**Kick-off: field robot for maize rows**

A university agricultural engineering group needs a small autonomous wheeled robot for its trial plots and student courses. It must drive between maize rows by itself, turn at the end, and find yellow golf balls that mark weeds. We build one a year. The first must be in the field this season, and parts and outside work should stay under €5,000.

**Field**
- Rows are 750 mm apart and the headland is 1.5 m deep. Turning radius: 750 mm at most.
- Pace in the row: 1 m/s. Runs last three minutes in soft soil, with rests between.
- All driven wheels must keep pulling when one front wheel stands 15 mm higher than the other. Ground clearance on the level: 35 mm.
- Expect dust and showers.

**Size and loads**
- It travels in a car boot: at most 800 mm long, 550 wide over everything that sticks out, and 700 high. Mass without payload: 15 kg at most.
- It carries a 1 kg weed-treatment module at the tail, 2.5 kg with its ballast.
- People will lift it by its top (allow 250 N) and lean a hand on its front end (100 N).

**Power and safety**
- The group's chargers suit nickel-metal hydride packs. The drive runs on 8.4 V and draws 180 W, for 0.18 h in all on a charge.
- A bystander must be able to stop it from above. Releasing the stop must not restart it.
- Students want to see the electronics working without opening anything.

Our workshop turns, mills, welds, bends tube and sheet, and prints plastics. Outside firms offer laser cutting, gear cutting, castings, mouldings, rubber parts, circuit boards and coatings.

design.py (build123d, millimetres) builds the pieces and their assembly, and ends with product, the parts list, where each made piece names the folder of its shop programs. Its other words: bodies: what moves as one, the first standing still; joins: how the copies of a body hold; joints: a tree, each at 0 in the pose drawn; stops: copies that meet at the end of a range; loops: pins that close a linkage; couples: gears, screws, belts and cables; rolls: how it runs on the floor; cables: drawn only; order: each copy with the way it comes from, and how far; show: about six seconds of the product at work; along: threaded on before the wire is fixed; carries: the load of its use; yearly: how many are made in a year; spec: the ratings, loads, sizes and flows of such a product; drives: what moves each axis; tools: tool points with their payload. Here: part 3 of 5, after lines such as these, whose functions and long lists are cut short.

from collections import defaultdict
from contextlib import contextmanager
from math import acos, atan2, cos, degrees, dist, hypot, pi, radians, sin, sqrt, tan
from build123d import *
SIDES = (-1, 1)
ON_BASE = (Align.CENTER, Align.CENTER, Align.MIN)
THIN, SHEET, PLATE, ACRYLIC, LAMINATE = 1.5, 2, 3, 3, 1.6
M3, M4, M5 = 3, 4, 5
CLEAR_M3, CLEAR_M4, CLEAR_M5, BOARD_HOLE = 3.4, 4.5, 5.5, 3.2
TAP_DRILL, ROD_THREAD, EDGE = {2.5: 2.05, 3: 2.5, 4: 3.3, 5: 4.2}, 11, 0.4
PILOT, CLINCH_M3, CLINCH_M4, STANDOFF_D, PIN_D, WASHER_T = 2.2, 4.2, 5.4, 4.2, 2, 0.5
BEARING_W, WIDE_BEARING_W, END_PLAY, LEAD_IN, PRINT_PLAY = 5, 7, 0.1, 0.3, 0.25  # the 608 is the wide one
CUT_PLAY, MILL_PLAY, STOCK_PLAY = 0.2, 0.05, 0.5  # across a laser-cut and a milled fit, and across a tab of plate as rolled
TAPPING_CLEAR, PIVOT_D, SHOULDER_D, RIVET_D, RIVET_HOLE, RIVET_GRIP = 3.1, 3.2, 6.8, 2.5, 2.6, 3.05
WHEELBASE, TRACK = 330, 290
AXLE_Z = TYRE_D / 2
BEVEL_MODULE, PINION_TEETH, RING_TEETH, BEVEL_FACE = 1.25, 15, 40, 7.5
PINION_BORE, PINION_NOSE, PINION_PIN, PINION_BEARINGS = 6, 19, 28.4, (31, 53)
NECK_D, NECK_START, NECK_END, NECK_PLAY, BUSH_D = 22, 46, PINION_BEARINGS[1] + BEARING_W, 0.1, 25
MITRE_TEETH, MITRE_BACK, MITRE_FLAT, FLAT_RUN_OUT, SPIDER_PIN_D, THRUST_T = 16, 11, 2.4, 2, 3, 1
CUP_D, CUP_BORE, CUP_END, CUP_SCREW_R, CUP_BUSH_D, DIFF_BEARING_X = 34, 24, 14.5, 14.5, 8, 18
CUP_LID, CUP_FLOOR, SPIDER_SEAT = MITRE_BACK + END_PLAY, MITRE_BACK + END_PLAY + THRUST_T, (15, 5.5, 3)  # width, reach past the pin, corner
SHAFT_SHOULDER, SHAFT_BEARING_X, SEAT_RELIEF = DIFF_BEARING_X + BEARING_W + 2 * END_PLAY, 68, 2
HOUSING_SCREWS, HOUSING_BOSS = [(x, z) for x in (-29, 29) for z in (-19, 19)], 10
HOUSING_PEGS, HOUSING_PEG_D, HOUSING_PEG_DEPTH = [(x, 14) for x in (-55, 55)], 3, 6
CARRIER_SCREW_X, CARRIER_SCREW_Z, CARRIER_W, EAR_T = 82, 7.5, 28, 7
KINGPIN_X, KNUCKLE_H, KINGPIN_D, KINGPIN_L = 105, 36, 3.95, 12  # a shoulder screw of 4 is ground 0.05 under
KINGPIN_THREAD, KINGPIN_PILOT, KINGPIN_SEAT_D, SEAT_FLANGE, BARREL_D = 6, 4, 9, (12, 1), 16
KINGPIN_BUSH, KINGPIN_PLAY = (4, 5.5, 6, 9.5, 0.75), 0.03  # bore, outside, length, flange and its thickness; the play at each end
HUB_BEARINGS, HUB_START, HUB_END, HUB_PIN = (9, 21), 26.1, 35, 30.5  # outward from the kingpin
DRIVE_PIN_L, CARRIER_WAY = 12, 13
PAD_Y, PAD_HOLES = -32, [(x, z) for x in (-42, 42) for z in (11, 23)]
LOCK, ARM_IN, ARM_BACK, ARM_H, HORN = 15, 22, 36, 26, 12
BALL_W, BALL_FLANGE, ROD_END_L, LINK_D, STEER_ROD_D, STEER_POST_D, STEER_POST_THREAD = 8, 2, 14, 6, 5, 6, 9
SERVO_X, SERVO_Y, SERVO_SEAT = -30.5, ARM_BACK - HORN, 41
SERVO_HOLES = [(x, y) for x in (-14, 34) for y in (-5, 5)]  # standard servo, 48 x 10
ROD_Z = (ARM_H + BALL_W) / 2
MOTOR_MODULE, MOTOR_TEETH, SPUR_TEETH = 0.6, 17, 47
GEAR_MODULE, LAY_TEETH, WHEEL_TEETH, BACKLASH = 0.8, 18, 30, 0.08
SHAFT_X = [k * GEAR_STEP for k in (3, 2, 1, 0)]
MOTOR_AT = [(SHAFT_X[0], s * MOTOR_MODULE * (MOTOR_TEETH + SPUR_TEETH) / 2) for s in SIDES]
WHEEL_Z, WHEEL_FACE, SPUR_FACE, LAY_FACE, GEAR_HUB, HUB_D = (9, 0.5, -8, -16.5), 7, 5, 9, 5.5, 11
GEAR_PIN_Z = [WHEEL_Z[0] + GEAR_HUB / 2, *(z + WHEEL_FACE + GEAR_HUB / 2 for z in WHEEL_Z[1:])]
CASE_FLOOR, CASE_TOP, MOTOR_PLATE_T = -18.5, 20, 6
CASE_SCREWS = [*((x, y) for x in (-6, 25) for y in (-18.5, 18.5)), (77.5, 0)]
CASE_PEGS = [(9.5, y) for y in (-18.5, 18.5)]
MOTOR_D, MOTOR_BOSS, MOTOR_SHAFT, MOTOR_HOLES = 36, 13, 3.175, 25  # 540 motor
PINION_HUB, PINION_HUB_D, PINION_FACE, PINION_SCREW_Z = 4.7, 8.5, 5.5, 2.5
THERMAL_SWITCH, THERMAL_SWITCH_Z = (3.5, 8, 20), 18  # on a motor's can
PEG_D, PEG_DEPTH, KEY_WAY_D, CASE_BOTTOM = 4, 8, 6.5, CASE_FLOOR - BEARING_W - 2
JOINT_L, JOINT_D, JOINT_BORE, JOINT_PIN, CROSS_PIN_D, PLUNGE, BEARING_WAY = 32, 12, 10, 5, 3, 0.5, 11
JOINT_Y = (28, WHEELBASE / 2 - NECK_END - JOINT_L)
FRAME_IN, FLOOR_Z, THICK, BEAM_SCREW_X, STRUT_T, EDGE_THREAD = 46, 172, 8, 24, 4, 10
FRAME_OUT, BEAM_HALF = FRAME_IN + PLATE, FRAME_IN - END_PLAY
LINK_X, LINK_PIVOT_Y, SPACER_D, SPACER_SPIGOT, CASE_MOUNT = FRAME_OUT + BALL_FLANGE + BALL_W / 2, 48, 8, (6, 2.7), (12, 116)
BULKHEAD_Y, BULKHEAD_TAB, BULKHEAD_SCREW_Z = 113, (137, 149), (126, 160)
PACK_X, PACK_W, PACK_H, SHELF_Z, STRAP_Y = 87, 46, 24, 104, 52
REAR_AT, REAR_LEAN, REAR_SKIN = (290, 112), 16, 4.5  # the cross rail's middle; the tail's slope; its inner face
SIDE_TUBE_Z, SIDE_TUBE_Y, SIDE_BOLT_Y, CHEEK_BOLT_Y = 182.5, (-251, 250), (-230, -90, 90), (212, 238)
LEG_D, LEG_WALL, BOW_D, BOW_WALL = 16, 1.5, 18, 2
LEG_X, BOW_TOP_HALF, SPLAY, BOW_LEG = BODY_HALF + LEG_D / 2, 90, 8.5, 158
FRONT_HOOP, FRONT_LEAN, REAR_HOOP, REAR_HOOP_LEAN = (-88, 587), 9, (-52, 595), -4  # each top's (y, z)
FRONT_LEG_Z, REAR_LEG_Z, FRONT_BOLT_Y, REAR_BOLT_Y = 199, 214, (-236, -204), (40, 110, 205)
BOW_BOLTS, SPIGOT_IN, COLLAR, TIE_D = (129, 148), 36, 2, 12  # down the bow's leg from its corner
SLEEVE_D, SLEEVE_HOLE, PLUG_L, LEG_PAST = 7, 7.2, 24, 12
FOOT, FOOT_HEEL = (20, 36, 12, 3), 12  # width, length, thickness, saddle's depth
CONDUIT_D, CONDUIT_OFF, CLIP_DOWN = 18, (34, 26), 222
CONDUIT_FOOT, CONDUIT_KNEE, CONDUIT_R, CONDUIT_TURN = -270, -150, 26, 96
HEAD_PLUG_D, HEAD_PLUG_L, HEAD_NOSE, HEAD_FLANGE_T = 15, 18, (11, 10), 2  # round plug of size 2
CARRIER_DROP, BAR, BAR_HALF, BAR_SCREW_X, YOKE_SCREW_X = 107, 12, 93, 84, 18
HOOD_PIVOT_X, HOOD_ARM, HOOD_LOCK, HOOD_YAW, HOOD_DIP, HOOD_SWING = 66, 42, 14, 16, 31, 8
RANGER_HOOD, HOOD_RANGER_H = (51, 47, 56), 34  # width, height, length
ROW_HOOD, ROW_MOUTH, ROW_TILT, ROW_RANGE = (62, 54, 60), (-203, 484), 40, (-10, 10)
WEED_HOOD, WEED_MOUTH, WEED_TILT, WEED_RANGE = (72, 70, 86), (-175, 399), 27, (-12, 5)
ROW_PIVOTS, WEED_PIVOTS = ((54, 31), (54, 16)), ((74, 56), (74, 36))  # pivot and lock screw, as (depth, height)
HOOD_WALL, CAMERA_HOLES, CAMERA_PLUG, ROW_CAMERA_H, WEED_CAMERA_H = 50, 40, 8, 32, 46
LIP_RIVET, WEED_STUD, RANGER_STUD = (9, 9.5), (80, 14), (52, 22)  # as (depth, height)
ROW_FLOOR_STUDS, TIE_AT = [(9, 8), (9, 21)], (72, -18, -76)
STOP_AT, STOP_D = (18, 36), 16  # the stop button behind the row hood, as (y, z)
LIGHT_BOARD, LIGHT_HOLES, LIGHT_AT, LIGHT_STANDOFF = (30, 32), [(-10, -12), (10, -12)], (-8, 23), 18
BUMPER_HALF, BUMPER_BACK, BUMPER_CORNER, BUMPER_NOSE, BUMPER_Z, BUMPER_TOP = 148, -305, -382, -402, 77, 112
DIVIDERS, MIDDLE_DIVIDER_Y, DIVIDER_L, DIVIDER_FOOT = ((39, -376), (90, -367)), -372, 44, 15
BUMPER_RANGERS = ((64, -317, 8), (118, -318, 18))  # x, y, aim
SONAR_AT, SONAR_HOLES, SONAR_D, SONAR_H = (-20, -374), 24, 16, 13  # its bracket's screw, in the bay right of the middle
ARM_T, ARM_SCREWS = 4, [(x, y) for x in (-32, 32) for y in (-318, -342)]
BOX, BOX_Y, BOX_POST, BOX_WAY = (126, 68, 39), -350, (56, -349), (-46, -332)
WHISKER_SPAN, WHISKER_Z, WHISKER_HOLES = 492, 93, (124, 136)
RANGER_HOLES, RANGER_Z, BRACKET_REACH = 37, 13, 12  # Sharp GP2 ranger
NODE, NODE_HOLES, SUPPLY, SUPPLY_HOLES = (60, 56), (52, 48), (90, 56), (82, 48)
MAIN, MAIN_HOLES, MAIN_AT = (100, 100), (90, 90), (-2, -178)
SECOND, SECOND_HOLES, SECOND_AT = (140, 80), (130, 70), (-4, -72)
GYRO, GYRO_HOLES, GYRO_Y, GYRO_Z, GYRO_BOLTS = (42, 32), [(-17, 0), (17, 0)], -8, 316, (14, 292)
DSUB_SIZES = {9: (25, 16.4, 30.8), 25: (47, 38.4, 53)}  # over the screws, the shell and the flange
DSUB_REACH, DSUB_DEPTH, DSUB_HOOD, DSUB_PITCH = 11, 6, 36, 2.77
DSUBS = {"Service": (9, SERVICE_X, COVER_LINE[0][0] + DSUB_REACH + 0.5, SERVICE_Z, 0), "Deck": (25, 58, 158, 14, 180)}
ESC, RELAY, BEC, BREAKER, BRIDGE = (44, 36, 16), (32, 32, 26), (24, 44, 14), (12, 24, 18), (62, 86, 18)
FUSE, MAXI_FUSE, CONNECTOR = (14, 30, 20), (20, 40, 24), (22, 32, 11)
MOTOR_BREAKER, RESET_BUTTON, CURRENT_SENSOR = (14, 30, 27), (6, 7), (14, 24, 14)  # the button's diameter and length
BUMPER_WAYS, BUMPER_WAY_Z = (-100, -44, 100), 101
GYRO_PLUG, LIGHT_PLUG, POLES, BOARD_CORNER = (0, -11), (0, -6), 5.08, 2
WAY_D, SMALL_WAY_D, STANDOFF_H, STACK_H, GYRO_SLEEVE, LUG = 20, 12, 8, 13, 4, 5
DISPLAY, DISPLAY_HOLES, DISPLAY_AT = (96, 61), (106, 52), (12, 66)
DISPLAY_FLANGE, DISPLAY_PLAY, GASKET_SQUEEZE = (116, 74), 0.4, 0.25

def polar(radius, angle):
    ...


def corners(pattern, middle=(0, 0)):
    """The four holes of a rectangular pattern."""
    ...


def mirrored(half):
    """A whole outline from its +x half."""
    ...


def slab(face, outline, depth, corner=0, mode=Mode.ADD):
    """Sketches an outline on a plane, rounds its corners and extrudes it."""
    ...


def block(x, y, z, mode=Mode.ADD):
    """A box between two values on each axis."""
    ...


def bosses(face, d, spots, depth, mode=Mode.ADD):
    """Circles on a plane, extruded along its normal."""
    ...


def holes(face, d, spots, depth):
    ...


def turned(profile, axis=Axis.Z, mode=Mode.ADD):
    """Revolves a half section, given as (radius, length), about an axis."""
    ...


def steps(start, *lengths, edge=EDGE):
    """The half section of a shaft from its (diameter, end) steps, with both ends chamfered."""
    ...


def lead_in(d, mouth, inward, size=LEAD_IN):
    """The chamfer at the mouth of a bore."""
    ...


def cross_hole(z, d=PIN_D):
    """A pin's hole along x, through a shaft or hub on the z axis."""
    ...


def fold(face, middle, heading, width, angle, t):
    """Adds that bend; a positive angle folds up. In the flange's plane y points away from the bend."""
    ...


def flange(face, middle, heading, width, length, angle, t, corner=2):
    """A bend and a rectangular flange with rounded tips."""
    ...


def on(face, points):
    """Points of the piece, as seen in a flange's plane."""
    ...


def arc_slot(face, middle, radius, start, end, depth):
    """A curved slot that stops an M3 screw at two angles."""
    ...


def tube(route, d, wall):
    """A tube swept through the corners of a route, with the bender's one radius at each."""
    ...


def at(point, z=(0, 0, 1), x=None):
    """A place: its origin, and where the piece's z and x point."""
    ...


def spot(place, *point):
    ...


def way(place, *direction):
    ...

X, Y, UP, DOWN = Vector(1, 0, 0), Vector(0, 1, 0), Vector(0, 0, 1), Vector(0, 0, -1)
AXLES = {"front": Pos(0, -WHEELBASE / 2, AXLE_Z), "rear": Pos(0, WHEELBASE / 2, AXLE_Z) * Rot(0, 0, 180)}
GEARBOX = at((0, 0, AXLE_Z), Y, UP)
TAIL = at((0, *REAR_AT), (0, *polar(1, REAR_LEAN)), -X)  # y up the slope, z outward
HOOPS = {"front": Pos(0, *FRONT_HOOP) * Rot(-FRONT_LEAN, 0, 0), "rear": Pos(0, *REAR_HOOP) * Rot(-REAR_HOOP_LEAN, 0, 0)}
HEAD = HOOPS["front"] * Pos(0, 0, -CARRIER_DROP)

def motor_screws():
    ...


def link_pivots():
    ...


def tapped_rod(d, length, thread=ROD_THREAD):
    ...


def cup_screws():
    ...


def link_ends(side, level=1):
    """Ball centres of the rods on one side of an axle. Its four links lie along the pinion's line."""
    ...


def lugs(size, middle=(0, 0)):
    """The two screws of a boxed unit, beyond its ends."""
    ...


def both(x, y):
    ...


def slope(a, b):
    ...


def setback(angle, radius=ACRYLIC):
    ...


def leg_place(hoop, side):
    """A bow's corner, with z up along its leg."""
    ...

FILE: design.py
def bow_route():
    out, down = polar(BOW_LEG, 90 - SPLAY)
    return [(-BOW_TOP_HALF - out, 0, -down), (-BOW_TOP_HALF, 0, 0), (BOW_TOP_HALF, 0, 0), (BOW_TOP_HALF + out, 0, -down)]


def bow_holes(distances):
    """Bolt holes across both legs: (middle, direction)."""
    return [((s * (BOW_TOP_HALF + d * sin(radians(SPLAY))), 0, -d * cos(radians(SPLAY))), (s * cos(radians(SPLAY)), 0,
                                                                                           sin(radians(SPLAY)))) for s in SIDES for d in distances]


def bent_tube(route, d, wall, bolts):
    with BuildPart() as piece:
        tube(route, d, wall)
        for middle, across in bolts:
            holes(Plane(middle, z_dir=across).offset(-d), CLEAR_M4, [(0, 0)], 2 * d)
    return piece.part


def make_front_bow():
    return bent_tube(bow_route(), BOW_D, BOW_WALL, bow_holes(BOW_BOLTS))


def make_rear_bow():
    return bent_tube(bow_route(), BOW_D, BOW_WALL, bow_holes(BOW_BOLTS[1:]))


def leg_route(hoop, side):
    """From the spigot's collar past the knee, then along the tray's wall; x counts from that wall's run."""
    corner, level = leg_place(hoop, side), FRONT_LEG_Z if hoop == "front" else REAR_LEG_Z
    knee, down = spot(corner, 0, 0, (BOW_TOP_HALF - LEG_X) / sin(radians(SPLAY))), way(HOOPS[hoop], 0, 0, -1)
    route = [spot(corner, 0, 0, -BOW_LEG - COLLAR), knee, knee + down * ((level - knee.Z) / down.Z)]
    if hoop == "front":
        route += [Vector(side * LEG_X, SIDE_TUBE_Y[0], level)]
    else:
        route += [spot(TAIL, -side * LEG_X, v, 0) for v in ((level - REAR_AT[1]) / cos(radians(REAR_LEAN)), -LEG_PAST)]
    return [tuple(p - (side * LEG_X, 0, 0)) for p in route]


def leg_holes(hoop):
    spots = [(y, FRONT_LEG_Z) for y in FRONT_BOLT_Y] if hoop == "front" else [(y, REAR_LEG_Z) for y in REAR_BOLT_Y]
    return [((0, y, z), (1, 0, 0)) for y, z in spots]


def cage_leg(hoop, side):
    with BuildPart() as leg:
        add(bent_tube(leg_route(hoop, side), LEG_D, LEG_WALL, leg_holes(hoop)))
        holes(Plane.YZ, SLEEVE_HOLE, [middle[1:] for middle, _ in leg_holes(hoop)], side * LEG_D)
        if hoop == "rear":
            holes(Plane.YZ.offset(-LEG_D), CLEAR_M5, [REAR_AT], 2 * LEG_D)
    return leg.part


def make_left_front_leg():
    return cage_leg("front", 1)


def make_right_front_leg():
    return cage_leg("front", -1)


def make_left_rear_leg():
    return cage_leg("rear", 1)


def make_right_rear_leg():
    return cage_leg("rear", -1)


def make_spigot():
    """Bonded in a leg, and bolted in the bow whose end stands on z = 0."""
    with BuildPart() as spigot:
        turned(steps(-22, (LEG_D - 2 * LEG_WALL - 0.15, -COLLAR), (BOW_D, 0), (BOW_D - 2 * BOW_WALL - 0.2, SPIGOT_IN), edge=1))
        for down in BOW_BOLTS:
            cross_hole(BOW_LEG - down, CLEAR_M4)
    return spigot.part


def sleeve_length():
    """From a tube's crown to where the sleeve's rim meets the bore on the far side."""
    return round(LEG_D / 2 + sqrt((LEG_D / 2 - LEG_WALL) ** 2 - (SLEEVE_D / 2 - EDGE) ** 2), 1)


def make_crush_sleeve():
    """It carries a bolt's force across a tube, to the wall that lies on the tray; the head sits on z = 0."""
    with BuildPart() as sleeve:
        turned(steps(-sleeve_length(), (SLEEVE_D, 0)))
        Hole(CLEAR_M4 / 2)
    return sleeve.part


def make_leg_plug():
    """Bonded in a rear leg's end, under the cross rail's bolt."""
    with BuildPart() as plug:
        turned(steps(-LEG_PAST, (LEG_D - 2 * LEG_WALL - 0.15, PLUG_L - LEG_PAST), edge=1))
        cross_hole(0, CLEAR_M5)
    return plug.part


def make_top_tie():
    """Along x, coped at both ends to the bows."""
    span = dist(FRONT_HOOP, REAR_HOOP)
    with BuildPart() as tie:
        Cylinder(TIE_D / 2, span - BOW_D / 2, rotation=(0, 90, 0))
        with Locations(*both(span / 2, 0)):
            Hole(BOW_D / 2)
    return tie.part


def make_foot_block():
    """A saddle for the rear leg's end, whose side touches z = 0."""
    width, length, thick, saddle = FOOT
    with BuildPart() as foot:
        block((-FOOT_HEEL, length - FOOT_HEEL), (-width / 2, width / 2), (-saddle, thick - saddle))
        holes(Plane.YZ.offset(-length), width, [(0, -width / 2)], 2 * length)
        Hole(CLEAR_M5 / 2)
    return foot.part


def make_conduit():
    """Corrugated tube: up beside the rear leg, then round toward the cameras."""
    r, pitch, foot, knee, elbow = CONDUIT_D / 2, 4, CONDUIT_FOOT, CONDUIT_KNEE, CONDUIT_R
    rib = lambda z: [(r - 1.2, z), (r - 1.2, z + 1), (r, z + 1.4), (r, z + 3.6)]
    with BuildPart() as conduit:
        turned([(r - 2, foot), *(p for z in range(foot, knee, pitch) for p in rib(z)), (r - 1.2, knee), (r - 2, knee)])
        centre = Axis((-elbow, 0, knee), -Y)
        with BuildSketch(Plane.XY.offset(knee)):
            Circle(r - 1.2)
            Circle(r - 2, mode=Mode.SUBTRACT)
        revolve(axis=centre, revolution_arc=CONDUIT_TURN)
        for turn in range(4, CONDUIT_TURN, 10):
            with BuildSketch(Plane(Pos(centre.position) * Rot(0, -turn, 0) * Pos(elbow, 0, 0))):
                Circle(r)
                Circle(r - 1.6, mode=Mode.SUBTRACT)
            revolve(axis=centre, revolution_arc=5)
    return conduit.part


def make_conduit_clip():
    """Twin clip for tubes of 16 and 18, about the leg."""
    other = (-CONDUIT_OFF[0], -CONDUIT_OFF[1])
    with BuildPart() as clip:
        with BuildSketch():
            SlotCenterPoint((other[0] / 2, other[1] / 2), (0, 0), 3)
            Circle(LEG_D / 2 + 1.2)
            with Locations(other):
                Circle(CONDUIT_D / 2 + 1.2)
        extrude(amount=5)
        holes(Plane.XY, LEG_D, [(0, 0)], 5)
        holes(Plane.XY, CONDUIT_D, [other], 5)
    return clip.part


# ---------------------------------------------------------------- Sensor head

def make_carrier_bar():
    with BuildPart() as bar:
        Box(2 * BAR_HALF, BAR, BAR)
        under = Plane.XY.offset(-BAR / 2)
        holes(under, M4, both(BAR_SCREW_X, 0) + both(YOKE_SCREW_X, 0), BAR)
        holes(under, M3, both(HOOD_PIVOT_X, 0) + both(HOOD_PIVOT_X - HOOD_LOCK, 0), BAR)
    return bar.part


def make_carrier_bracket():
    """Under the bar's end, and down the inside of the bow's leg."""
    drop, angle, width = CARRIER_DROP + BAR / 2, 90 - SPLAY, 16
    edge = BOW_TOP_HALF + drop * tan(radians(SPLAY)) - BOW_D / 2 / cos(radians(SPLAY)) - setback(angle, 2 * PLATE)
    shelf = Plane.XY.offset(-PLATE)
    with BuildPart() as bracket:
        block((BAR_SCREW_X - 7, edge), (-width / 2, width / 2), (-PLATE, 0))
        holes(shelf, CLEAR_M4, [(BAR_SCREW_X, 0)], PLATE)
        web = flange(shelf, (edge, 0), 0, width, 37, -angle, PLATE)
        holes(web, CLEAR_M4, on(web, [Vector(middle) + (0, 0, drop) for middle, _ in bow_holes(BOW_BOLTS)[2:]]), PLATE)
    return bracket.part


def hood_place(size, mouth, tilt):
    """A hood's frame: y runs inward from the mouth, z up from its floor."""
    return Pos(0, *mouth) * Rot(tilt, 0, 0) * Pos(0, 0, -size[1] / 2)


ROW, WEED = hood_place(ROW_HOOD, ROW_MOUTH, ROW_TILT), hood_place(WEED_HOOD, WEED_MOUTH, WEED_TILT)


def yoke(hood, size, pivots, swing, up, riser):
    """A U on the carrier bar; each cheek has the hood's pivot hole and a curved slot for its lock screw."""
    half, depth, eye = size[0] / 2 - PLATE, 16, 7
    base = Plane.XY.offset(BAR / 2 if up > 0 else -BAR / 2 - PLATE)
    with BuildPart() as piece:
        slab(base, mirrored([(half, -depth / 2), (half, depth / 2)]), PLATE)
        holes(base, CLEAR_M4, both(YOKE_SCREW_X, 0), PLATE)
        for s in SIDES:
            cheek = fold(base, (s * half, 0), 90 - s * 90, depth, up * 90, PLATE)
            pivot, lock = on(cheek, [spot(HEAD.inverse() * hood, 0, *p) for p in pivots])
            radius, aim = dist(pivot, lock), slope(pivot, lock)
            turn = [aim + a * (1 if cheek.z_dir.X > 0 else -1) for a in swing]
            rim = [(pivot, aim + a, eye) for a in (120, 180, 240)] + [(pivot, a, radius + eye) for a in (min(turn) - 16, aim, max(turn) + 16)]
            points = [(c[0] + polar(r, a)[0], max(c[1] + polar(r, a)[1], 2)) for c, a, r in rim] + corners((depth, riser), (0, riser / 2))
            slab(cheek, hull(points), PLATE)
            holes(cheek, PIVOT_D, [pivot], PLATE)
            arc_slot(cheek, pivot, radius, min(turn), max(turn), PLATE)
    return piece.part


def hull(points):
    """The convex outline round some points."""
    line = []
    for run in (sorted(points), sorted(points, reverse=True)):
        side = []
        for p in run:
            while len(side) > 1 and (side[-1][0] - side[-2][0]) * (p[1] - side[-2][1]) <= (side[-1][1] - side[-2][1]) * (p[0] - side[-2][0]):
                side.pop()
            side.append(p)
        line += side[:-1]
    return line


def make_row_yoke():
    """A tab at its rear carries the stop button, where a hand reaches it through the hoops."""
    base, edge, width = Plane.XY.offset(BAR / 2), STOP_AT[0] - 2 * PLATE, STOP_D + 10
    with BuildPart() as piece:
        add(yoke(ROW, ROW_HOOD, ROW_PIVOTS, ROW_RANGE, 1, 42))
        slab(base, mirrored([(width / 2, 0), (width / 2, edge)]), PLATE)
        tab = flange(base, (0, edge), 90, width, STOP_AT[1] + width / 2 - BAR / 2 - 2 * PLATE, 90, PLATE, corner=6)
        holes(tab, STOP_D + CUT_PLAY, on(tab, [(0, *STOP_AT)]), PLATE)
    return piece.part


def make_weed_yoke():
    return yoke(WEED, WEED_HOOD, WEED_PIVOTS, WEED_RANGE, -1, 6)

def hood_shell(size, pivots=(), stud=None):
    """Roof and sides; a hood with studs is riveted on its left."""
    width, height, length = size
    roof, half = Plane.XY.offset(height - THIN), width / 2 - 2 * THIN
    block((-half, half), (0, length), (height - THIN, height))
    for s in SIDES:
        side = flange(roof, (s * half, length / 2), 90 - s * 90, length, height - 2 * THIN, -90, THIN, corner=0)
        if pivots:
            holes(side, CLINCH_M3, on(side, [(0, *p) for p in pivots]), THIN)
        if stud:
            holes(side, CLEAR_M3, on(side, [(0, *stud)]), THIN)
        if stud and s > 0:
            holes(side, RIVET_HOLE, on(side, [(0, *LIP_RIVET)]), THIN)


def hood_floor(size, wall_top, riveted=True):
    """A floor whose two lips are bonded inside the shell; gives the plane of its back wall."""
    half, length = size[0] / 2 - 3 * THIN - 0.05, HOOD_WALL - 2 * THIN
    block((-half, half), (0, length), (0, THIN))
    for s in SIDES:
        rivet = riveted and s > 0
        lip = flange(Plane.XY, (s * half, length / 2 - 1), 90 - s * 90, length - 2, 12 if rivet else 6, 90, THIN, corner=1)
        if rivet:
            holes(lip, RIVET_HOLE, on(lip, [(0, *LIP_RIVET)]), THIN)
    return flange(Plane.XY, (0, length), 90, 2 * half, wall_top - 2 * THIN, 90, THIN, corner=0)


def make_row_hood():
    with BuildPart() as hood:
        hood_shell(ROW_HOOD, ROW_PIVOTS)
    return hood.part


def make_weed_hood():
    with BuildPart() as hood:
        hood_shell(WEED_HOOD, WEED_PIVOTS, WEED_STUD)
    return hood.part


def make_row_hood_floor():
    with BuildPart() as floor:
        wall = hood_floor(ROW_HOOD, ROW_HOOD[1] - 2, riveted=False)
        holes(Plane.XY, CLEAR_M3, ROW_FLOOR_STUDS, THIN)
        holes(wall, STANDOFF_D, on(wall, [(x, 0, z) for x, z in both(CAMERA_HOLES / 2, ROW_CAMERA_H)]), THIN)
        holes(wall, SMALL_WAY_D, on(wall, [(0, 0, ROW_CAMERA_H - CAMERA_PLUG)]), THIN)
    return floor.part


def light_standoffs():
    return [(LIGHT_AT[0] + x, LIGHT_AT[1] + z) for x, z in LIGHT_HOLES]


def make_weed_hood_floor():
    with BuildPart() as floor:
        wall = hood_floor(WEED_HOOD, WEED_HOOD[1] - 2)
        holes(wall, STANDOFF_D, on(wall, [(x, 0, z) for x, z in both(CAMERA_HOLES / 2, WEED_CAMERA_H) + light_standoffs()]), THIN)
        holes(wall, SMALL_WAY_D, on(wall, [(0, 0, WEED_CAMERA_H - CAMERA_PLUG), (LIGHT_AT[0], 0, LIGHT_AT[1] + LIGHT_PLUG[1])]), THIN)
    return floor.part


ARM_FOOT, ARM_KNEE = Plane.XY.offset(RANGER_HOOD[1] - THIN - PLATE), (0, RANGER_HOOD[2] + 1)


def make_ranger_hood():
    with BuildPart() as hood:
        hood_shell(RANGER_HOOD, stud=RANGER_STUD)
    return hood.part


def make_ranger_arm():
    """Bonded under a hood's roof, it runs back to a pivot on the bar; each side uses the inner slot. A hand's 50 N gives 75 MPa."""
    half, lap = HOOD_LOCK + 6, 25
    with BuildPart() as piece:
        slab(ARM_FOOT, mirrored([(half, ARM_KNEE[1] - lap), (half, ARM_KNEE[1])]), PLATE)
        arm = flange(ARM_FOOT, ARM_KNEE, 90, 2 * half, HOOD_ARM + 12, -HOOD_DIP, PLATE, corner=4)
        holes(arm, PIVOT_D, [(0, HOOD_ARM)], PLATE)
        for aim in (HOOD_YAW, 180 - HOOD_YAW):
            arc_slot(arm, (0, HOOD_ARM), HOOD_LOCK, aim - HOOD_SWING, aim + HOOD_SWING, PLATE)
    return piece.part


def make_ranger_hood_floor():
    top, ear = ARM_FOOT.origin.Z - 2 * THIN - 1, RANGER_HOOD[0] / 2 - THIN - 1
    with BuildPart() as floor:
        wall = hood_floor(RANGER_HOOD, RANGER_STUD[1] + 4)
        slab(wall, mirrored([(ear, RANGER_STUD[1] + 4 - 2 * THIN), (ear, top)]), THIN)
        slab(wall, mirrored([(16, 5), (16, HOOD_RANGER_H - 8)]), THIN, corner=2, mode=Mode.SUBTRACT)
        holes(wall, CLEAR_M3, both(RANGER_HOLES / 2, HOOD_RANGER_H - 2 * THIN), THIN)
    return floor.part


# ---------------------------------------------------------------- Bumper

BAY_H = BUMPER_TOP - BUMPER_Z - 2 * THIN
DIVIDER_HOLES = [(DIVIDER_FOOT - 5, y) for y in (-14, 14)]


def divider_places():
    pairs = [Pos(s * x, y, BUMPER_Z + THIN) * Rot(0, 0, 90 - s * 90) for x, y in DIVIDERS for s in SIDES]
    return pairs + [Pos(-SHEET / 2, MIDDLE_DIVIDER_Y, BUMPER_Z + THIN)]


def bumper_brackets():
    return [Pos(s * x, y, BUMPER_Z + THIN) * Rot(0, 0, s * aim) for x, y, aim in BUMPER_RANGERS for s in SIDES] + [Pos(*SONAR_AT, BUMPER_Z + THIN)]


def bumper_plan(back):
    with BuildSketch() as plan:
        with BuildLine():
            Polyline((BUMPER_HALF, BUMPER_CORNER), (BUMPER_HALF, back), (-BUMPER_HALF, back), (-BUMPER_HALF, BUMPER_CORNER))
            ThreePointArc((-BUMPER_HALF, BUMPER_CORNER), (0, BUMPER_NOSE), (BUMPER_HALF, BUMPER_CORNER))
        make_face()
        fillet(plan.vertices().group_by(Axis.Y)[0], 2)
    extrude(plan.sketch, THIN, dir=UP)


def make_bumper_floor():
    half, edge, wing = BUMPER_HALF - 2 * THIN, BUMPER_BACK - 2 * THIN, BAY_H - THIN - 1
    with BuildPart() as floor:
        bumper_plan(edge)
        back = flange(Plane.XY, (0, edge), 90, 2 * half, BAY_H - THIN, 90, THIN, corner=0)
        for s in SIDES:
            flange(back, (s * half, 1 + wing / 2), 90 - s * 90, wing, 18, 90, THIN)
        holes(back, CLINCH_M3, [p for x in WHISKER_HOLES for p in both(x, WHISKER_Z - BUMPER_Z - 2 * THIN)], THIN)
        holes(back, SMALL_WAY_D, [(x, BUMPER_WAY_Z - BUMPER_Z - 2 * THIN) for x in BUMPER_WAYS], THIN)
        holes(Plane.XY, CLINCH_M4, ARM_SCREWS, THIN)
        holes(Plane.XY, CLEAR_M4, on(Plane.XY, [place.position for place in bumper_brackets()]), THIN)
        holes(Plane.XY, CLEAR_M3, on(Plane.XY, [spot(place, *p, 0) for place in divider_places() for p in DIVIDER_HOLES]), THIN)
    return floor.part


def make_bumper_top():
    with BuildPart() as top:
        bumper_plan(BUMPER_BACK)
        holes(Plane.XY, CLEAR_M3, on(Plane.XY, [spot(place, DIVIDER_HOLES[0][0], 0, 0) for place in divider_places()]) + both(*BOX_POST), THIN)
        holes(Plane.XY, STANDOFF_D, corners(NODE_HOLES, (0, BOX_Y)), THIN)
        holes(Plane.XY, WAY_D, [BOX_WAY], THIN)
    return top.part


def make_divider():
    """A C between the bumper's plates."""
    lip = DIVIDER_FOOT - 2 * SHEET
    with BuildPart() as divider:
        block((2 * SHEET, DIVIDER_FOOT), (-DIVIDER_L / 2, DIVIDER_L / 2), (0, SHEET))
        holes(Plane.XY, CLINCH_M3, DIVIDER_HOLES, SHEET)
        web = flange(Plane.XY, (2 * SHEET, 0), 180, DIVIDER_L, BAY_H - 4 * SHEET, 90, SHEET, corner=0)
        top = flange(web, (0, BAY_H - 4 * SHEET), 90, DIVIDER_L, lip, 90, SHEET, corner=0)
        holes(top, CLINCH_M3, on(top, [(DIVIDER_HOLES[0][0], 0, 0)]), SHEET)
    return divider.part


def make_bumper_arm():
    half, pad = 50, PAD_Y - WHEELBASE / 2
    under = Plane.XY.offset(-ARM_T)
    with BuildPart() as arm:
        slab(under, mirrored([(half, pad - 2 * ARM_T), (half, pad - 30), (42, ARM_SCREWS[0][1]), (42, ARM_SCREWS[1][1] - 9)]), ARM_T)
        slab(under, mirrored([(15, pad - 34), (18, BUMPER_BACK + 10)]), ARM_T, corner=8, mode=Mode.SUBTRACT)
        holes(under, CLEAR_M4, ARM_SCREWS, ARM_T)
        upright = flange(under, (0, pad - 2 * ARM_T), 90, 2 * half, 30, 90, ARM_T, corner=4)
        holes(upright, CLEAR_M3, on(upright, [(x, 0, z + AXLE_Z - BUMPER_Z) for x, z in PAD_HOLES]), ARM_T)
    return arm.part


def make_box_lid():
    with BuildPart() as lid:
        Box(BOX[0], BOX[1], ACRYLIC, align=ON_BASE)
        holes(Plane.XY, CLEAR_M3, both(BOX_POST[0], BOX_POST[1] - BOX_Y), ACRYLIC)
    return lid.part


def make_box_side():
    with BuildPart() as side:
        Box(BOX[0], BOX[2] - ACRYLIC, ACRYLIC, align=ON_BASE)
    return side.part


def make_box_end():
    with BuildPart() as end:
        Box(BOX[1] - 2 * ACRYLIC, BOX[2] - ACRYLIC, ACRYLIC, align=ON_BASE)
    return end.part


def make_box_post():
    return tapped_rod(6, BOX[2] - ACRYLIC)


# ---------------------------------------------------------------- Boards, sensors and power parts

def board(size, screws):
    with BuildPart() as laminate:
        with BuildSketch():
            RectangleRounded(*size, BOARD_CORNER)
        extrude(amount=LAMINATE)
        holes(Plane.XY, BOARD_HOLE, screws, LAMINATE)
    return laminate.part


def make_sensor_node():
    return board(NODE, corners(NODE_HOLES))


def make_supply_board():
    return board(SUPPLY, corners(SUPPLY_HOLES))


def make_interface_board():
    return board(MAIN, corners(MAIN_HOLES))


def make_gyro_board():
    return board(GYRO, GYRO_HOLES)


def make_light_board():
    return board(LIGHT_BOARD, LIGHT_HOLES)


def make_main_controller():
    return board(MAIN, corners(MAIN_HOLES))


def make_main_chips():
    # Processor module, headers and sockets as one block on the board
    with BuildPart() as chips:
        block((-39, 39), (-46, 46), (0, 0.6))
        block((-24, 24), (-18, 30), (0, 8))
        for x in (-34, -8, 16):
            block((x, x + 18), (-44, -37), (0, 8.5))
        block((-36, 36), (38, 44), (0, 9))
        block((30, 38), (-28, 28), (0, 9))
        bosses(Plane.XY, 8, [(-30, 22), (-30, 8), (8, -28)], 11)
    return chips.part


def make_main_terminal():
    with BuildPart() as terminal:
        block((-52, -40), (-38, -18), (0, 13))
        holes(Plane.XY.offset(13), 3.5, [(-46, y) for y in (-33, -23)], -3)
    return terminal.part


def make_second_controller():
    return board(SECOND, corners(SECOND_HOLES))


def make_second_chips():
    # Processor, headers and sockets as one block on the board
    with BuildPart() as chips:
        block((-60, 60), (-36, 36), (0, 0.6))
        for y in (-36, 28):
            block((-60, 60), (y, y + 8), (0, 22))
        block((-12, 12), (-12, 12), (0, 3))
        block((44, 60), (-15, 15), (0, 12))
    return chips.part


def boxed_unit(size):
    """A case with a lug at each end."""
    with BuildSketch() as case:
        RectangleRounded(size[0], size[1], 2)
    extrude(case.sketch, size[2])
    with BuildSketch() as ears:
        SlotCenterToCenter(size[1] + 2 * LUG, 9, rotation=90)
    extrude(ears.sketch, 2)
    holes(Plane.XY, CLEAR_M3, lugs(size), 2)


def make_speed_controller():
    with BuildPart() as esc:
        boxed_unit(ESC)
        with Locations((0, 0, ESC[2])):
            with GridLocations(4.5, 1, 7, 1):
                Box(1.5, 24, 10, align=ON_BASE)
    return esc.part


def make_relay():
    with BuildPart() as relay:
        boxed_unit(RELAY)
    return relay.part


def make_servo_regulator():
    with BuildPart() as regulator:
        boxed_unit(BEC)
    return regulator.part


def make_circuit_breaker():
    with BuildPart() as breaker:
        boxed_unit(BREAKER)
    return breaker.part


def make_motor_breaker():
    """Its reset button stands out under the tray, behind the left pack."""
    with BuildPart() as breaker:
        boxed_unit(MOTOR_BREAKER)
        bosses(Plane.XY, RESET_BUTTON[0], [(0, 0)], -RESET_BUTTON[1])
    return breaker.part


def make_current_sensor():
    with BuildPart() as sensor:
        boxed_unit(CURRENT_SENSOR)
    return sensor.part


def fuse_holder(size):
    with BuildPart() as holder:
        boxed_unit(size)
        block((4.5 - size[0] / 2, size[0] / 2 - 4.5), (5.5 - size[1] / 2, size[1] / 2 - 5.5), (size[2], size[2] + 6))
    return holder.part


def make_fuse_holder():
    return fuse_holder(FUSE)


def make_drive_fuse():
    return fuse_holder(MAXI_FUSE)


def make_pack_connector():
    # Socket and plug as one
    with BuildPart() as connector:
        boxed_unit(CONNECTOR)
    return connector.part


def make_wireless_bridge():
    with BuildPart() as bridge:
        boxed_unit(BRIDGE)
        block((-24, -10), (-BRIDGE[1] / 2, 12 - BRIDGE[1] / 2), (3, 14), Mode.SUBTRACT)
    return bridge.part


def make_main_switch():
    with BuildPart() as switch:
        block((-6.5, 6.5), (-6, 6), (-THIN - 10, -THIN))
        for s in SIDES:
            block((-5, 5), (s * 2, s * 2.8), (-THIN - 15, -THIN))
        turned(steps(-3, (6, 5), (3, 14)))
    return switch.part


def make_stop_switch():
    """For a panel hole of 16; its bezel lies on z = 0."""
    with BuildPart() as switch:
        turned(steps(-24, (STOP_D - 1.5, -10), (STOP_D, 0), (22, 4)))
        holes(Plane.XY.offset(4), 10, [(0, 0)], -9)
        for s in SIDES:
            block((s * 3, s * 3.5), (-1.4, 1.4), (-29, -24))
    return switch.part


def make_stop_knob():
    with BuildPart() as knob:
        turned([(0, 0), (5, 0), (5, 9), (14.5, 9), (14.5, 16), (0, 16)])
        fillet(knob.edges().filter_by(GeomType.CIRCLE).sort_by(Axis.Z)[-1], 4)
    return knob.part


def make_head_socket():
    """Round socket of size 2 on an M15 thread; its flange lies on z = 0."""
    with BuildPart() as socket:
        turned(steps(-16, (HEAD_PLUG_D - 2, -11), (HEAD_PLUG_D, 0), (18, HEAD_FLANGE_T)))
        holes(Plane.XY.offset(HEAD_FLANGE_T), HEAD_NOSE[0], [(0, 0)], -HEAD_NOSE[1])
        lead_in(HEAD_NOSE[0], (0, 0, HEAD_FLANGE_T), DOWN, 1)
    return socket.part


def make_head_plug():
    """In the socket's frame. It is thinner than the conduit that is bonded to its spout, and comes out through the cover with it."""
    grip = HEAD_FLANGE_T + HEAD_PLUG_L
    with BuildPart() as plug:
        turned(steps(HEAD_FLANGE_T - HEAD_NOSE[1] + 0.5, (HEAD_NOSE[0], HEAD_FLANGE_T), (HEAD_PLUG_D, grip), (CONDUIT_D - 4.2, grip + 12), edge=0.6))
        holes(Plane.XY.offset(grip), CONDUIT_D - 6, [(0, 0)], 12)
    return plug.part


def make_antenna():
    """Rod aerial on an SMA bulkhead thread."""
    with BuildPart() as antenna:
        turned(steps(-8, (6.35, 0), (11, 24), (9, 116), edge=1.2))
    return antenna.part


def dsub_shell(poles, grow=0.0):
    half = DSUB_SIZES[poles][1] / 2 + grow
    return mirrored([(half, -4 - grow), (half - 1, 4 + grow)])


def dsub_socket(poles):
    """A D-sub with two M3 nuts in its flange, which lies behind the panel at z = 0."""
    screws, shell, across = DSUB_SIZES[poles]
    rows = [(DSUB_PITCH * (k - (count - 1) / 2), y) for count, y in ((poles // 2 + 1, -1.4), (poles // 2, 1.4)) for k in range(count)]
    with BuildPart() as socket:
        slab(Plane.XY, mirrored([(across / 2, -6.2), (across / 2, 6.2)]), -1, corner=1)
        slab(Plane.XY, dsub_shell(poles), DSUB_DEPTH, corner=2)
        block((-shell / 2 - 0.8, shell / 2 + 0.8), (-4.4, 4.4), (-8, 0))
        bosses(Plane.XY, 5, both(screws / 2, 0), -4)
        holes(Plane.XY, M3, both(screws / 2, 0), -4)
        holes(Plane.XY.offset(DSUB_DEPTH), 1.1, rows, -4)
    return socket.part


def make_service_socket():
    return dsub_socket(DSUBS["Service"][0])


def make_deck_socket():
    return dsub_socket(DSUBS["Deck"][0])


def make_deck_plug():
    """A D-sub in a hood that grips the loom; in the socket's frame."""
    poles = DSUBS["Deck"][0]
    half = DSUB_SIZES[poles][2] / 2
    with BuildPart() as plug:
        slab(Plane.XZ.offset(-7.5), mirrored([(half, DSUB_DEPTH), (half, 18), (12, DSUB_HOOD)]), 15, corner=1)
        slab(Plane.XY.offset(2), dsub_shell(poles, 0.6), DSUB_DEPTH - 2, corner=2.5)
        slab(Plane.XY.offset(2), dsub_shell(poles), DSUB_DEPTH - 2, corner=2, mode=Mode.SUBTRACT)
    return plug.part


def make_display():
    """Its flange lies under z = 0, and its glass fills the window."""
    with BuildPart() as display:
        Box(*DISPLAY, ACRYLIC + THIN - GASKET_SQUEEZE, align=ON_BASE)
        block(*((-size / 2, size / 2) for size in DISPLAY_FLANGE), (-4, 0))
        block((-46, 46), (-28, 28), (-14, -4))
        holes(Plane.XY, M3, corners(DISPLAY_HOLES), -4)
    return display.part


def make_ranger():
    """Sharp GP2 infrared ranger: it looks along z, and its plug lies toward -y."""
    with BuildPart() as ranger:
        with BuildSketch():
            SlotCenterToCenter(RANGER_HOLES, 7.5)
        extrude(amount=1.5)
        block((-14.75, 14.75), (-6.5, 6.5), (0, 6.5))
        block((-14.75, 14.75), (-4.2, 4.2), (6.5, 13))
        block((-5, 5), (-12.4, -6.5), (1, 6.5))
        holes(Plane.XY.offset(13), 6.5, both(10, 0), -1.5)
        holes(Plane.XY, BOARD_HOLE, both(RANGER_HOLES / 2, 0), 1.5)
    return ranger.part


def make_sonar():
    """One transducer sends and listens. Its face stands before the dividers and 2.5 behind the bumper's edge, so that its beam is free."""
    with BuildPart() as sonar:
        Box(SONAR_HOLES + 6, 20, 1.5, align=ON_BASE)
        Cylinder(SONAR_D / 2, SONAR_H, align=ON_BASE)
        holes(Plane.XY.offset(SONAR_H), SONAR_D - 3, [(0, 0)], -1)
        holes(Plane.XY, BOARD_HOLE, both(SONAR_HOLES / 2, 0), 1.5)
    return sonar.part


def make_camera():
    return board((50, 36), both(CAMERA_HOLES / 2, 0))


def make_camera_lens():
    with BuildPart() as lens:
        Box(17, 17, 5, align=ON_BASE)
        Cylinder(7, 17, align=ON_BASE)
        holes(Plane.XY.offset(17), 9, [(0, 0)], -2)
    return lens.part


def make_distance_module():
    """Optical ground-speed sensor, in the axle's frame; it looks down."""
    with BuildPart() as module:
        block((-49, 49), (PAD_Y - PLATE, PAD_Y), (5, 29))
        block((-28, 28), (PAD_Y - 38, PAD_Y), (-10, 29))
        bosses(Plane.XY.offset(-10), 22, [(0, PAD_Y - 20)], -12)
        holes(Plane.XZ.offset(-PAD_Y), CLEAR_M3, PAD_HOLES, PLATE)
    return module.part


def make_whisker():
    """Bend sensor strip in its foot; x counts from the robot's middle."""
    inner, outer = WHISKER_HOLES
    with BuildPart() as whisker:
        block((inner - 5, outer + 6), (-5, 5), (0, 2))
        block((outer, WHISKER_SPAN / 2), (-3.5, 3.5), (0.6, 1.4))
        holes(Plane.XY, BOARD_HOLE, [(x, 0) for x in WHISKER_HOLES], 2)
    return whisker.part


def make_knob():
    # Its knurl is left off
    with BuildPart() as knob:
        turned(steps(-10, (M4, 0), (8, 1.5), (12, 6), edge=0.5))
    return knob.part


# ---------------------------------------------------------------- Layout, in the order of assembly
# Screws in metal threads get medium threadlocker, except the knob, the hoods' lock screws and those that touch acrylic.

places, bodies, joins, open_groups, riders = defaultdict(list), defaultdict(list, chassis=[]), [], [[]], ["chassis"]
joints, loops, couples, drives, stops, ends = [], [], [], [], [], {}
FLIP, ALONG_X, ROCKER = Rot(180, 0, 0), Rot(0, 90, 0), "front axle"


def copy(piece, place, body=None):
    places[piece].append(place)
    bodies[body or riders[-1]].append(name := f"{piece}-{len(places[piece])}")
    return name


def step(names, heading, travel):
    open_groups[-1].append({"put": names, "from": [round(v, 5) for v in heading], "travel": travel})


def put(piece, spots, heading=None, travel=20, body=None, join=None):
    """Places copies that come in from `heading`, or from their own +z; join is (the copy they join, how)."""
    spots = spots if isinstance(spots, list) else [spots]
    names = [copy(piece, place, body) for place in spots]
    step(names, heading or way(spots[0], 0, 0, 1), travel)
    joins.extend([name, *join] for name in names if join)
    return names if len(names) > 1 else names[0]


@contextmanager
def group(name, heading, travel=40, path=None):
    """What is put inside is built aside, then brought in as one."""
    open_groups.append([])
    yield
    steps_aside = open_groups.pop()
    open_groups[-1].append({"group": name, "steps": steps_aside})
    if path:
        open_groups[-1].append({"put": ["@" + name], "path": [list(move) for move in path]})
    else:
        step(["@" + name], heading, travel)


@contextmanager
def riding(body):
    """What is put inside belongs to that body, unless it names its own."""
    riders.append(body)
    yield
    riders.pop()


def over(frame, spots, z=0):
    return [frame * Pos(x, y, z) for x, y in spots]


def module(board_name, seat, parts, body=None):
    """A bought board with what is soldered on it; gives its upper face."""
    face = seat * Pos(0, 0, LAMINATE)
    names = [copy(board_name, seat, body), *(copy(part, face, body) for part in parts)]
    step(names, way(seat, 0, 0, 1), 15)
    joins.extend([name, names[0], "solder"] for name in names[1:])
    return face


def bearing(size, place, heading, inner, outer=None, travel=8):
    rings = [copy(f"Bearing {size} inner", place, inner), copy(f"Bearing {size} outer", place, outer)]
    step(rings, heading, travel)
    return rings


def pin(length, place, body, into):
    """A spring pin along the place's x; it is 2.3 across when free, and is drawn as fitted."""
    return put(f"Spring pin 2x{length}", place * ALONG_X, travel=length + 2, body=body, join=(into, "press"))


def universal_joint(place, heading, near, far):
    """Its two yokes, on their bodies; gives the far one."""
    yokes = [copy("Universal joint", place, near), copy("Universal joint yoke", place * Pos(0, 0, JOINT_L) * FLIP, far)]
    step(yokes, heading, JOINT_BORE + 2)
    return yokes[1]


def hinge(name, parent, child, point, axis, **more):
    joints.append({"name": name, "type": "hinge", "on": parent, "moves": child, "at": list(point), "axis": list(axis), **more})


def meshed(angle, teeth, mate, toward):
    """How the mate of a gear that stands at `angle` is turned, if it lies `toward` that direction."""
    return toward + 180 + 180 / mate - (angle - toward) * teeth / mate


def fit_gearbox():
    """Four steps: 17:47, then 18:30 three times. Each shaft is bonded in its lower bearing, and the lid's bearings slide on and off."""
    turns, names = [0], ["first shaft", "second shaft", "third shaft", "drive"]
    for _ in range(3):
        turns.insert(0, meshed(turns[0], WHEEL_TEETH, LAY_TEETH, 0))
    case = put("Gear case", GEARBOX)
    low = [bearing("625", GEARBOX * Pos(x, 0, CASE_FLOOR - BEARING_W), Y, body, travel=50) for x, body in zip(SHAFT_X, names)]
    shafts, wheels = {}, {}
    for k in (3, 2, 1, 0):
        axis = GEARBOX * Pos(SHAFT_X[k], 0, 0) * Rot(0, 0, turns[k])
        with group(names[k], Y, 70):
            shafts[k] = put(("First lay shaft", "Second lay shaft", "Third lay shaft", "Output shaft")[k], axis, body=names[k])
            wheels[k] = put("Gear wheel" if k else "Spur gear", axis * Pos(0, 0, WHEEL_Z[k]), travel=60, body=names[k])
            pin(10, axis * Pos(0, 0, GEAR_PIN_Z[k]), names[k], shafts[k])
        hinge(names[k], "chassis", names[k], axis.position, Y)
    for k in (2, 1, 0):
        couples.append({"follows": names[k], "drive": names[k + 1], "ratio": -WHEEL_TEETH / LAY_TEETH, "between": [shafts[k], wheels[k + 1]]})
    outside = CASE_TOP + MOTOR_PLATE_T
    with group("lid", Y, 30):
        plate = put("Motor plate", GEARBOX * Pos(0, 0, CASE_TOP))
        high = [bearing("625", GEARBOX * Pos(x, 0, CASE_TOP), -Y, body) for x, body in zip(SHAFT_X, names)]
        put("Dowel pin 4x12", over(GEARBOX, CASE_PEGS, outside - 12), -Y, 8, join=(plate, "press"))
    put("Tapping screw 2.9x16", over(GEARBOX, CASE_SCREWS, outside))
    for (x, y), name in zip(MOTOR_AT, ("right motor", "left motor")):
        face = GEARBOX * Pos(x, y, outside)
        rotor = face * Rot(0, 0, meshed(turns[0], SPUR_TEETH, MOTOR_TEETH, 90 if y > 0 else -90))
        seat = rotor * Pos(0, 0, WHEEL_Z[0] + GEAR_HUB - 0.3 - PINION_HUB - outside)
        with group(name, Y, 20):
            can = copy("Motor", face)
            step([can, copy("Motor rotor", rotor, name)], Y, 20)
            put("Thermal switch", face, UP, 5, join=(can, "glue"))
            pinion = put("Motor pinion", seat, -Y, 12, name)
            put("Set screw M3x3", seat * Pos(4.3, 0, PINION_SCREW_Z) * ALONG_X, travel=4, body=name)
        put("Cap screw M3x10", [face * Pos(s * MOTOR_HOLES / 2, 0, -MOTOR_PLATE_T) * FLIP for s in SIDES], travel=60)
        hinge(name, "chassis", name, face.position, Y)
        couples.append({"follows": name, "drive": names[0], "ratio": -SPUR_TEETH / MOTOR_TEETH, "between": [pinion, wheels[0]]})
        ends[name] = face * Pos(0, 0, 56)
        ends[name.replace("motor", "thermal switch")] = face * Pos((MOTOR_D + THERMAL_SWITCH[0]) / 2, 0, THERMAL_SWITCH_Z + THERMAL_SWITCH[2])
    put("Blanking plug", [place * FLIP for place in over(GEARBOX, motor_screws(), CASE_BOTTOM)], travel=8, join=(case, "press"))
    for k in range(4):
        joins.extend([[low[k][1], case, "glue"], [high[k][1], plate, "press"], [low[k][0], shafts[k], "glue"]])
    for name, heading in (("front", -Y), ("rear", Y)):
        line = at((0, 0, AXLE_Z), heading, UP)
        with group(f"{name} propeller shaft", heading, 15):
            shaft = put("Propeller shaft", line * Pos(0, 0, JOINT_Y[0] + JOINT_L), body="drive")
            universal_joint(line * Pos(0, 0, JOINT_Y[0]), -heading, "drive", "drive")
            pin(12, line * Pos(0, 0, JOINT_Y[0] + JOINT_L - JOINT_PIN), "drive", shaft)
        pin(12, line * Pos(0, 0, JOINT_Y[0] + JOINT_PIN) * Rot(0, 0, 180), "drive", shafts[3])


def side_of_frame(side, y, z, out):
    return at((side * (FRAME_OUT + out), y, z), X * side, Y)


def fit_frame():
    """Spacers and bulkheads are stood in the first plate, and the second closes over their spigots and tabs."""
    for s, cradle in zip(SIDES, ("Drive cradle", "Logic cradle")):
        put("Frame plate", at((s * (FRAME_IN + PLATE / 2) - PLATE / 2, 0, 0), X, Y), X * s)
        put(cradle, Pos(s * FRAME_OUT, 0, SHELF_Z) * Rot(0, 0, 90 - s * 90), X * s)
        put("Tapping screw 2.9x16", [side_of_frame(s, k * CASE_MOUNT[0], CASE_MOUNT[1], SHEET) for k in SIDES])
        if s < 0:
            put("Frame spacer", [at((-FRAME_IN, y, z), X) for y, z in link_pivots()], travel=6)
            for end, frame in AXLES.items():
                face = frame * at((0, WHEELBASE / 2 - BULKHEAD_Y + THICK / 2, 0), -Y, X)
                with group(f"{end} bulkhead", X, 10):
                    bulkhead = put("Bulkhead", face)
                    put("Neck bush", face, way(face, 0, 0, -1), 10, join=(bulkhead, "press"))
        put("Button screw M4x12", [side_of_frame(s, k * BULKHEAD_Y, z, 0) for k in SIDES for z in BULKHEAD_SCREW_Z], travel=14)


def link(name, label, frame, side, bore, heading, body=None, owners=(None, None), level=1):
    """A rod with a ball joint at each end, whose turns set its length; gives the places of its two balls."""
    a, b = (spot(frame, *p) for p in link_ends(side, level)[name])
    along, kind = (b - a).normalized(), "Link" if name == "Axle link" else "Rod"
    balls = [at(p, bore) for p in (a, b)]
    with group(label, heading, 14):
        put(name, at(a + along * ROD_END_L, along), body=body)
        for ball, inward, owner in zip(balls, (along, -along), owners):
            step([copy(f"{kind} end", at(ball.position, bore, inward), body), copy(f"{kind} ball", ball, owner)], -inward, 10)
    return balls


def fit_differential(end, frame):
    """Ring gear, cup, four mitre gears and both half shafts, packed with stiff grease and laid into the housing as one."""
    body, axis, out = f"{end} differential", frame * at((0, 0, 0), X, UP), way(frame, 1, 0, 0)
    hands = {s: f"{end} {'left' if out.X * s > 0 else 'right'}" for s in SIDES}
    line = {s: frame * at((0, 0, 0), X * s, UP) for s in SIDES}
    cup = put("Differential cup", axis, body=body)
    put("Cup bush", line[-1] * Pos(0, 0, CUP_FLOOR - THRUST_T), out, 36, body, (cup, "press"))
    gears = {-1: put("Side gear", line[-1], out, 30, hands[-1] + " half shaft")}
    put("Thrust washer", [frame * at(UP * s * (CUP_FLOOR - THRUST_T), UP * s) for s in SIDES], out, 20, body)
    spiders = [put("Spider gear", frame * at((0, 0, 0), UP * s, X), out, 25, f"{end} {name} spider") for s, name in ((1, "upper"), (-1, "lower"))]
    put("Dowel pin 3x32", frame * Pos(0, 0, -16), travel=35, body=body, join=(cup, "press"))
    gears[1] = put("Side gear", line[1], travel=10, body=hands[1] + " half shaft")
    ring = put("Ring gear", axis, travel=10, body=body)
    put("Cap screw M2.5x10", over(axis, cup_screws(), CUP_END), body=body)
    for s in SIDES:
        inner, _ = bearing("6800", line[s] * Pos(0, 0, DIFF_BEARING_X), out * s, body)
        shaft_body = hands[s] + " half shaft"
        # Bearing and drive pin are pressed on the bench, the pin with the ball on an anvil
        with group(shaft_body, out * s, 20):
            shaft = put("Half shaft", line[s], body=shaft_body)
            rings = bearing("688", line[s] * Pos(0, 0, SHAFT_BEARING_X), out * s, shaft_body, travel=45)
            put("Dowel pin 2.5x12", frame * Pos(s * KINGPIN_X, 0, -DRIVE_PIN_L / 2), UP, DRIVE_PIN_L, shaft_body, (shaft, "press"))
        joins.extend([[inner, ring if s > 0 else cup, "press"], [rings[0], shaft, "press"]])
        hinge(shaft_body, body, shaft_body, frame.position, X)
    hinge(body, riders[-1], body, frame.position, X)
    for name, s in (("upper", 1), ("lower", -1)):
        hinge(f"{end} {name} spider", body, f"{end} {name} spider", frame.position, UP * s)
    first, second = (hands[s] + " half shaft" for s in SIDES)
    couples.extend([{"follows": f"{end} upper spider", "drive": first, "ratio": out.X, "between": [spiders[0], gears[-1]]},
                    {"follows": f"{end} lower spider", "drive": first, "ratio": out.X, "between": [spiders[1], gears[-1]]},
                    {"follows": second, "drive": f"{end} upper spider", "ratio": -out.X, "between": [gears[1], spiders[0]]}])
    return ring, hands


def fit_hub(frame, side, hand):
    """Carrier, knuckle, stub axle and hexagon on one end of an axle."""
    kingpin = frame * Pos(side * KINGPIN_X, 0, 0) * Rot(0, 90 - side * 90, 0)
    out, knuckle, wheel = way(kingpin, 1, 0, 0), hand + " knuckle", hand + " wheel"
    line = at(kingpin.position, out, UP)
    with group(hand + " carrier", out, 42):
        carrier = put("Knuckle carrier", kingpin)
        for s in SIDES:
            put("Kingpin bush", at(kingpin.position + UP * s * (KNUCKLE_H / 2 + KINGPIN_PLAY), UP * s), UP * -s, 8, join=(carrier, "press"))
    put("Tapping screw 2.9x22", [frame * at((side * CARRIER_SCREW_X, -CARRIER_W / 2, k * CARRIER_SCREW_Z), -Y) for k in SIDES], travel=25)
    with group(hand + " hub", out, 15):
        barrel = put("Knuckle", kingpin, body=knuckle)
        put("Steering post", kingpin * Pos(-ARM_IN, ARM_BACK, -ARM_H / 2), travel=28, body=knuckle, join=(barrel, "glue"))
        for s in SIDES:
            put("Kingpin seat", at(kingpin.position + UP * s * KNUCKLE_H / 2, UP * s), travel=12, body=knuckle, join=(barrel, "glue"))
        rings = [bearing("686", line * Pos(0, 0, z), out * s, wheel, knuckle, 22) for z, s in zip(HUB_BEARINGS, SIDES)]
        stub = put("Stub axle", line, -out, 55, wheel)
        put("Wheel hub", line * Rot(0, 0, 90), out, 25, wheel)
        pin(12, line * Pos(0, 0, HUB_PIN), wheel, stub)
    for inner, outer in rings:
        joins.extend([[outer, barrel, "glue"], [inner, stub, "glue"]])
    for s in SIDES:
        put("Kingpin", at(kingpin.position + UP * s * (KNUCKLE_H / 2 - KINGPIN_PILOT), UP * s), travel=20, body=knuckle)
    hinge(hand + " kingpin", riders[-1], knuckle, kingpin.position, UP)
    hinge(wheel, knuckle, wheel, kingpin.position, X)
    loops.append({"between": [wheel, hand + " half shaft"], "type": "slot", "at": list(kingpin.position + UP), "axis": list(UP), "along": list(out)})
    ends[wheel] = line


def horn_angle(lock):
    """The servo's angle for an angle of the knuckle that its drag link pulls."""
    arm = spot(Pos(KINGPIN_X, 0) * Rot(0, 0, lock), -ARM_IN, ARM_BACK) - (SERVO_X, SERVO_Y)
    rod = dist(*link_ends(1)["Drag link"])
    return degrees(atan2(arm.Y, arm.X) + acos((HORN ** 2 + arm.length ** 2 - rod ** 2) / (2 * HORN * arm.length))) - 90

def fit_steering(end, frame, hands):
    inward, servo, steering = way(frame, 0, 1, 0), frame * Pos(SERVO_X, SERVO_Y, SERVO_SEAT), f"{end} steering"
    horn = servo * Pos(0, 0, ROD_Z + BALL_W / 2 - SERVO_SEAT)
    with group(f"{end} servo", UP, 30):
        by = [copy("Servo", servo), copy("Servo shaft", servo, steering)]
        step(by, UP, 10)
        put("Servo saver", horn, DOWN, 6, steering, (by[1], "press"))  # a spline, drawn as a plain seat
        put("Button screw M3x10", horn * FLIP, body=steering)
    put("Tapping screw 2.9x9.5", over(servo, SERVO_HOLES, 2.5), travel=30)
    pulled, other = hands[1] + " knuckle", hands[-1] + " knuckle"
    start, finish = link("Drag link", f"{end} drag link", frame, 1, UP, inward, f"{end} drag link", (steering, pulled))
    put("Button screw M3x12", start * Pos(0, 0, -BALL_W / 2) * FLIP, travel=13, body=steering)
    put("Cap screw M3x16", finish * Pos(0, 0, BALL_W / 2), body=pulled)
    balls = link("Track rod", f"{end} track rod", frame, 1, DOWN, inward, f"{end} track rod", (pulled, other))
    for ball, owner in zip(balls, (pulled, other)):
        put("Cap screw M3x16", ball * Pos(0, 0, BALL_W / 2), body=owner)
    hinge(steering, riders[-1], steering, servo.position, UP, range=[s * round(horn_angle(LOCK)) for s in SIDES])
    hinge(f"{end} drag link", steering, f"{end} drag link", start.position, UP)
    hinge(f"{end} track rod", pulled, f"{end} track rod", balls[0].position, UP)
    loops.extend([{"between": [f"{end} drag link", pulled], "at": list(finish.position), "axis": list(UP)},
                  {"between": [f"{end} track rod", other], "at": list(balls[1].position), "axis": list(UP)}])
    # Scrubbing both laden rear tyres at rest takes 0.68 N m, and a stone before one of them 0.45 more; the saver yields at 1.8, under the stall
    drives.append({"joint": steering, "by": by, "rated": 1.2, "peak": 2.4, "speed": 300})
    ends[steering] = servo


def build_axle(end, frame, spindle):
    """On the bench. The pinion turns with the body `spindle`; gives the cover and the pinion's joint."""
    inward, line = way(frame, 0, 1, 0), frame * at((0, 0, 0), Y, UP)
    housing = put("Axle housing", frame)
    put("Dowel pin 3x12", [frame * at((x, HOUSING_PEG_DEPTH, z), -Y) for x, z in HOUSING_PEGS], travel=8, join=(housing, "press"))
    rings = [bearing(size, line * Pos(0, 0, y), inward * s, spindle, travel=travel) for size, y, s, travel in zip(("608", "688"), PINION_BEARINGS, SIDES, (40, 8))]
    with group(f"{end} pinion", -inward, 72):
        shaft = put("Pinion shaft", line, body=spindle)
        pinion = put("Bevel pinion", line, -inward, 14, spindle)
        pin(10, line * Pos(0, 0, PINION_PIN), spindle, shaft)
    for inner, outer in rings:
        joins.extend([[outer, housing, "glue"], [inner, shaft, "glue"]])
    joint = universal_joint(line * Pos(0, 0, NECK_END), inward, spindle, "drive")
    pin(12, line * Pos(0, 0, NECK_END + JOINT_PIN), spindle, shaft)
    with group(f"{end} differential", -inward, 35):
        ring, hands = fit_differential(end, frame)
    couples.append({"follows": f"{end} differential", "drive": spindle, "ratio": -PINION_TEETH / RING_TEETH, "between": [ring, pinion]})
    cover = put("Axle cover", frame, -inward, 35)
    put("Tapping screw 2.9x19", [frame * at((x, -HOUSING_BOSS, z), -Y) for x, z in HOUSING_SCREWS], travel=35)
    for s in SIDES:
        fit_hub(frame, s, hands[s])
    fit_steering(end, frame, hands)
    return cover, joint
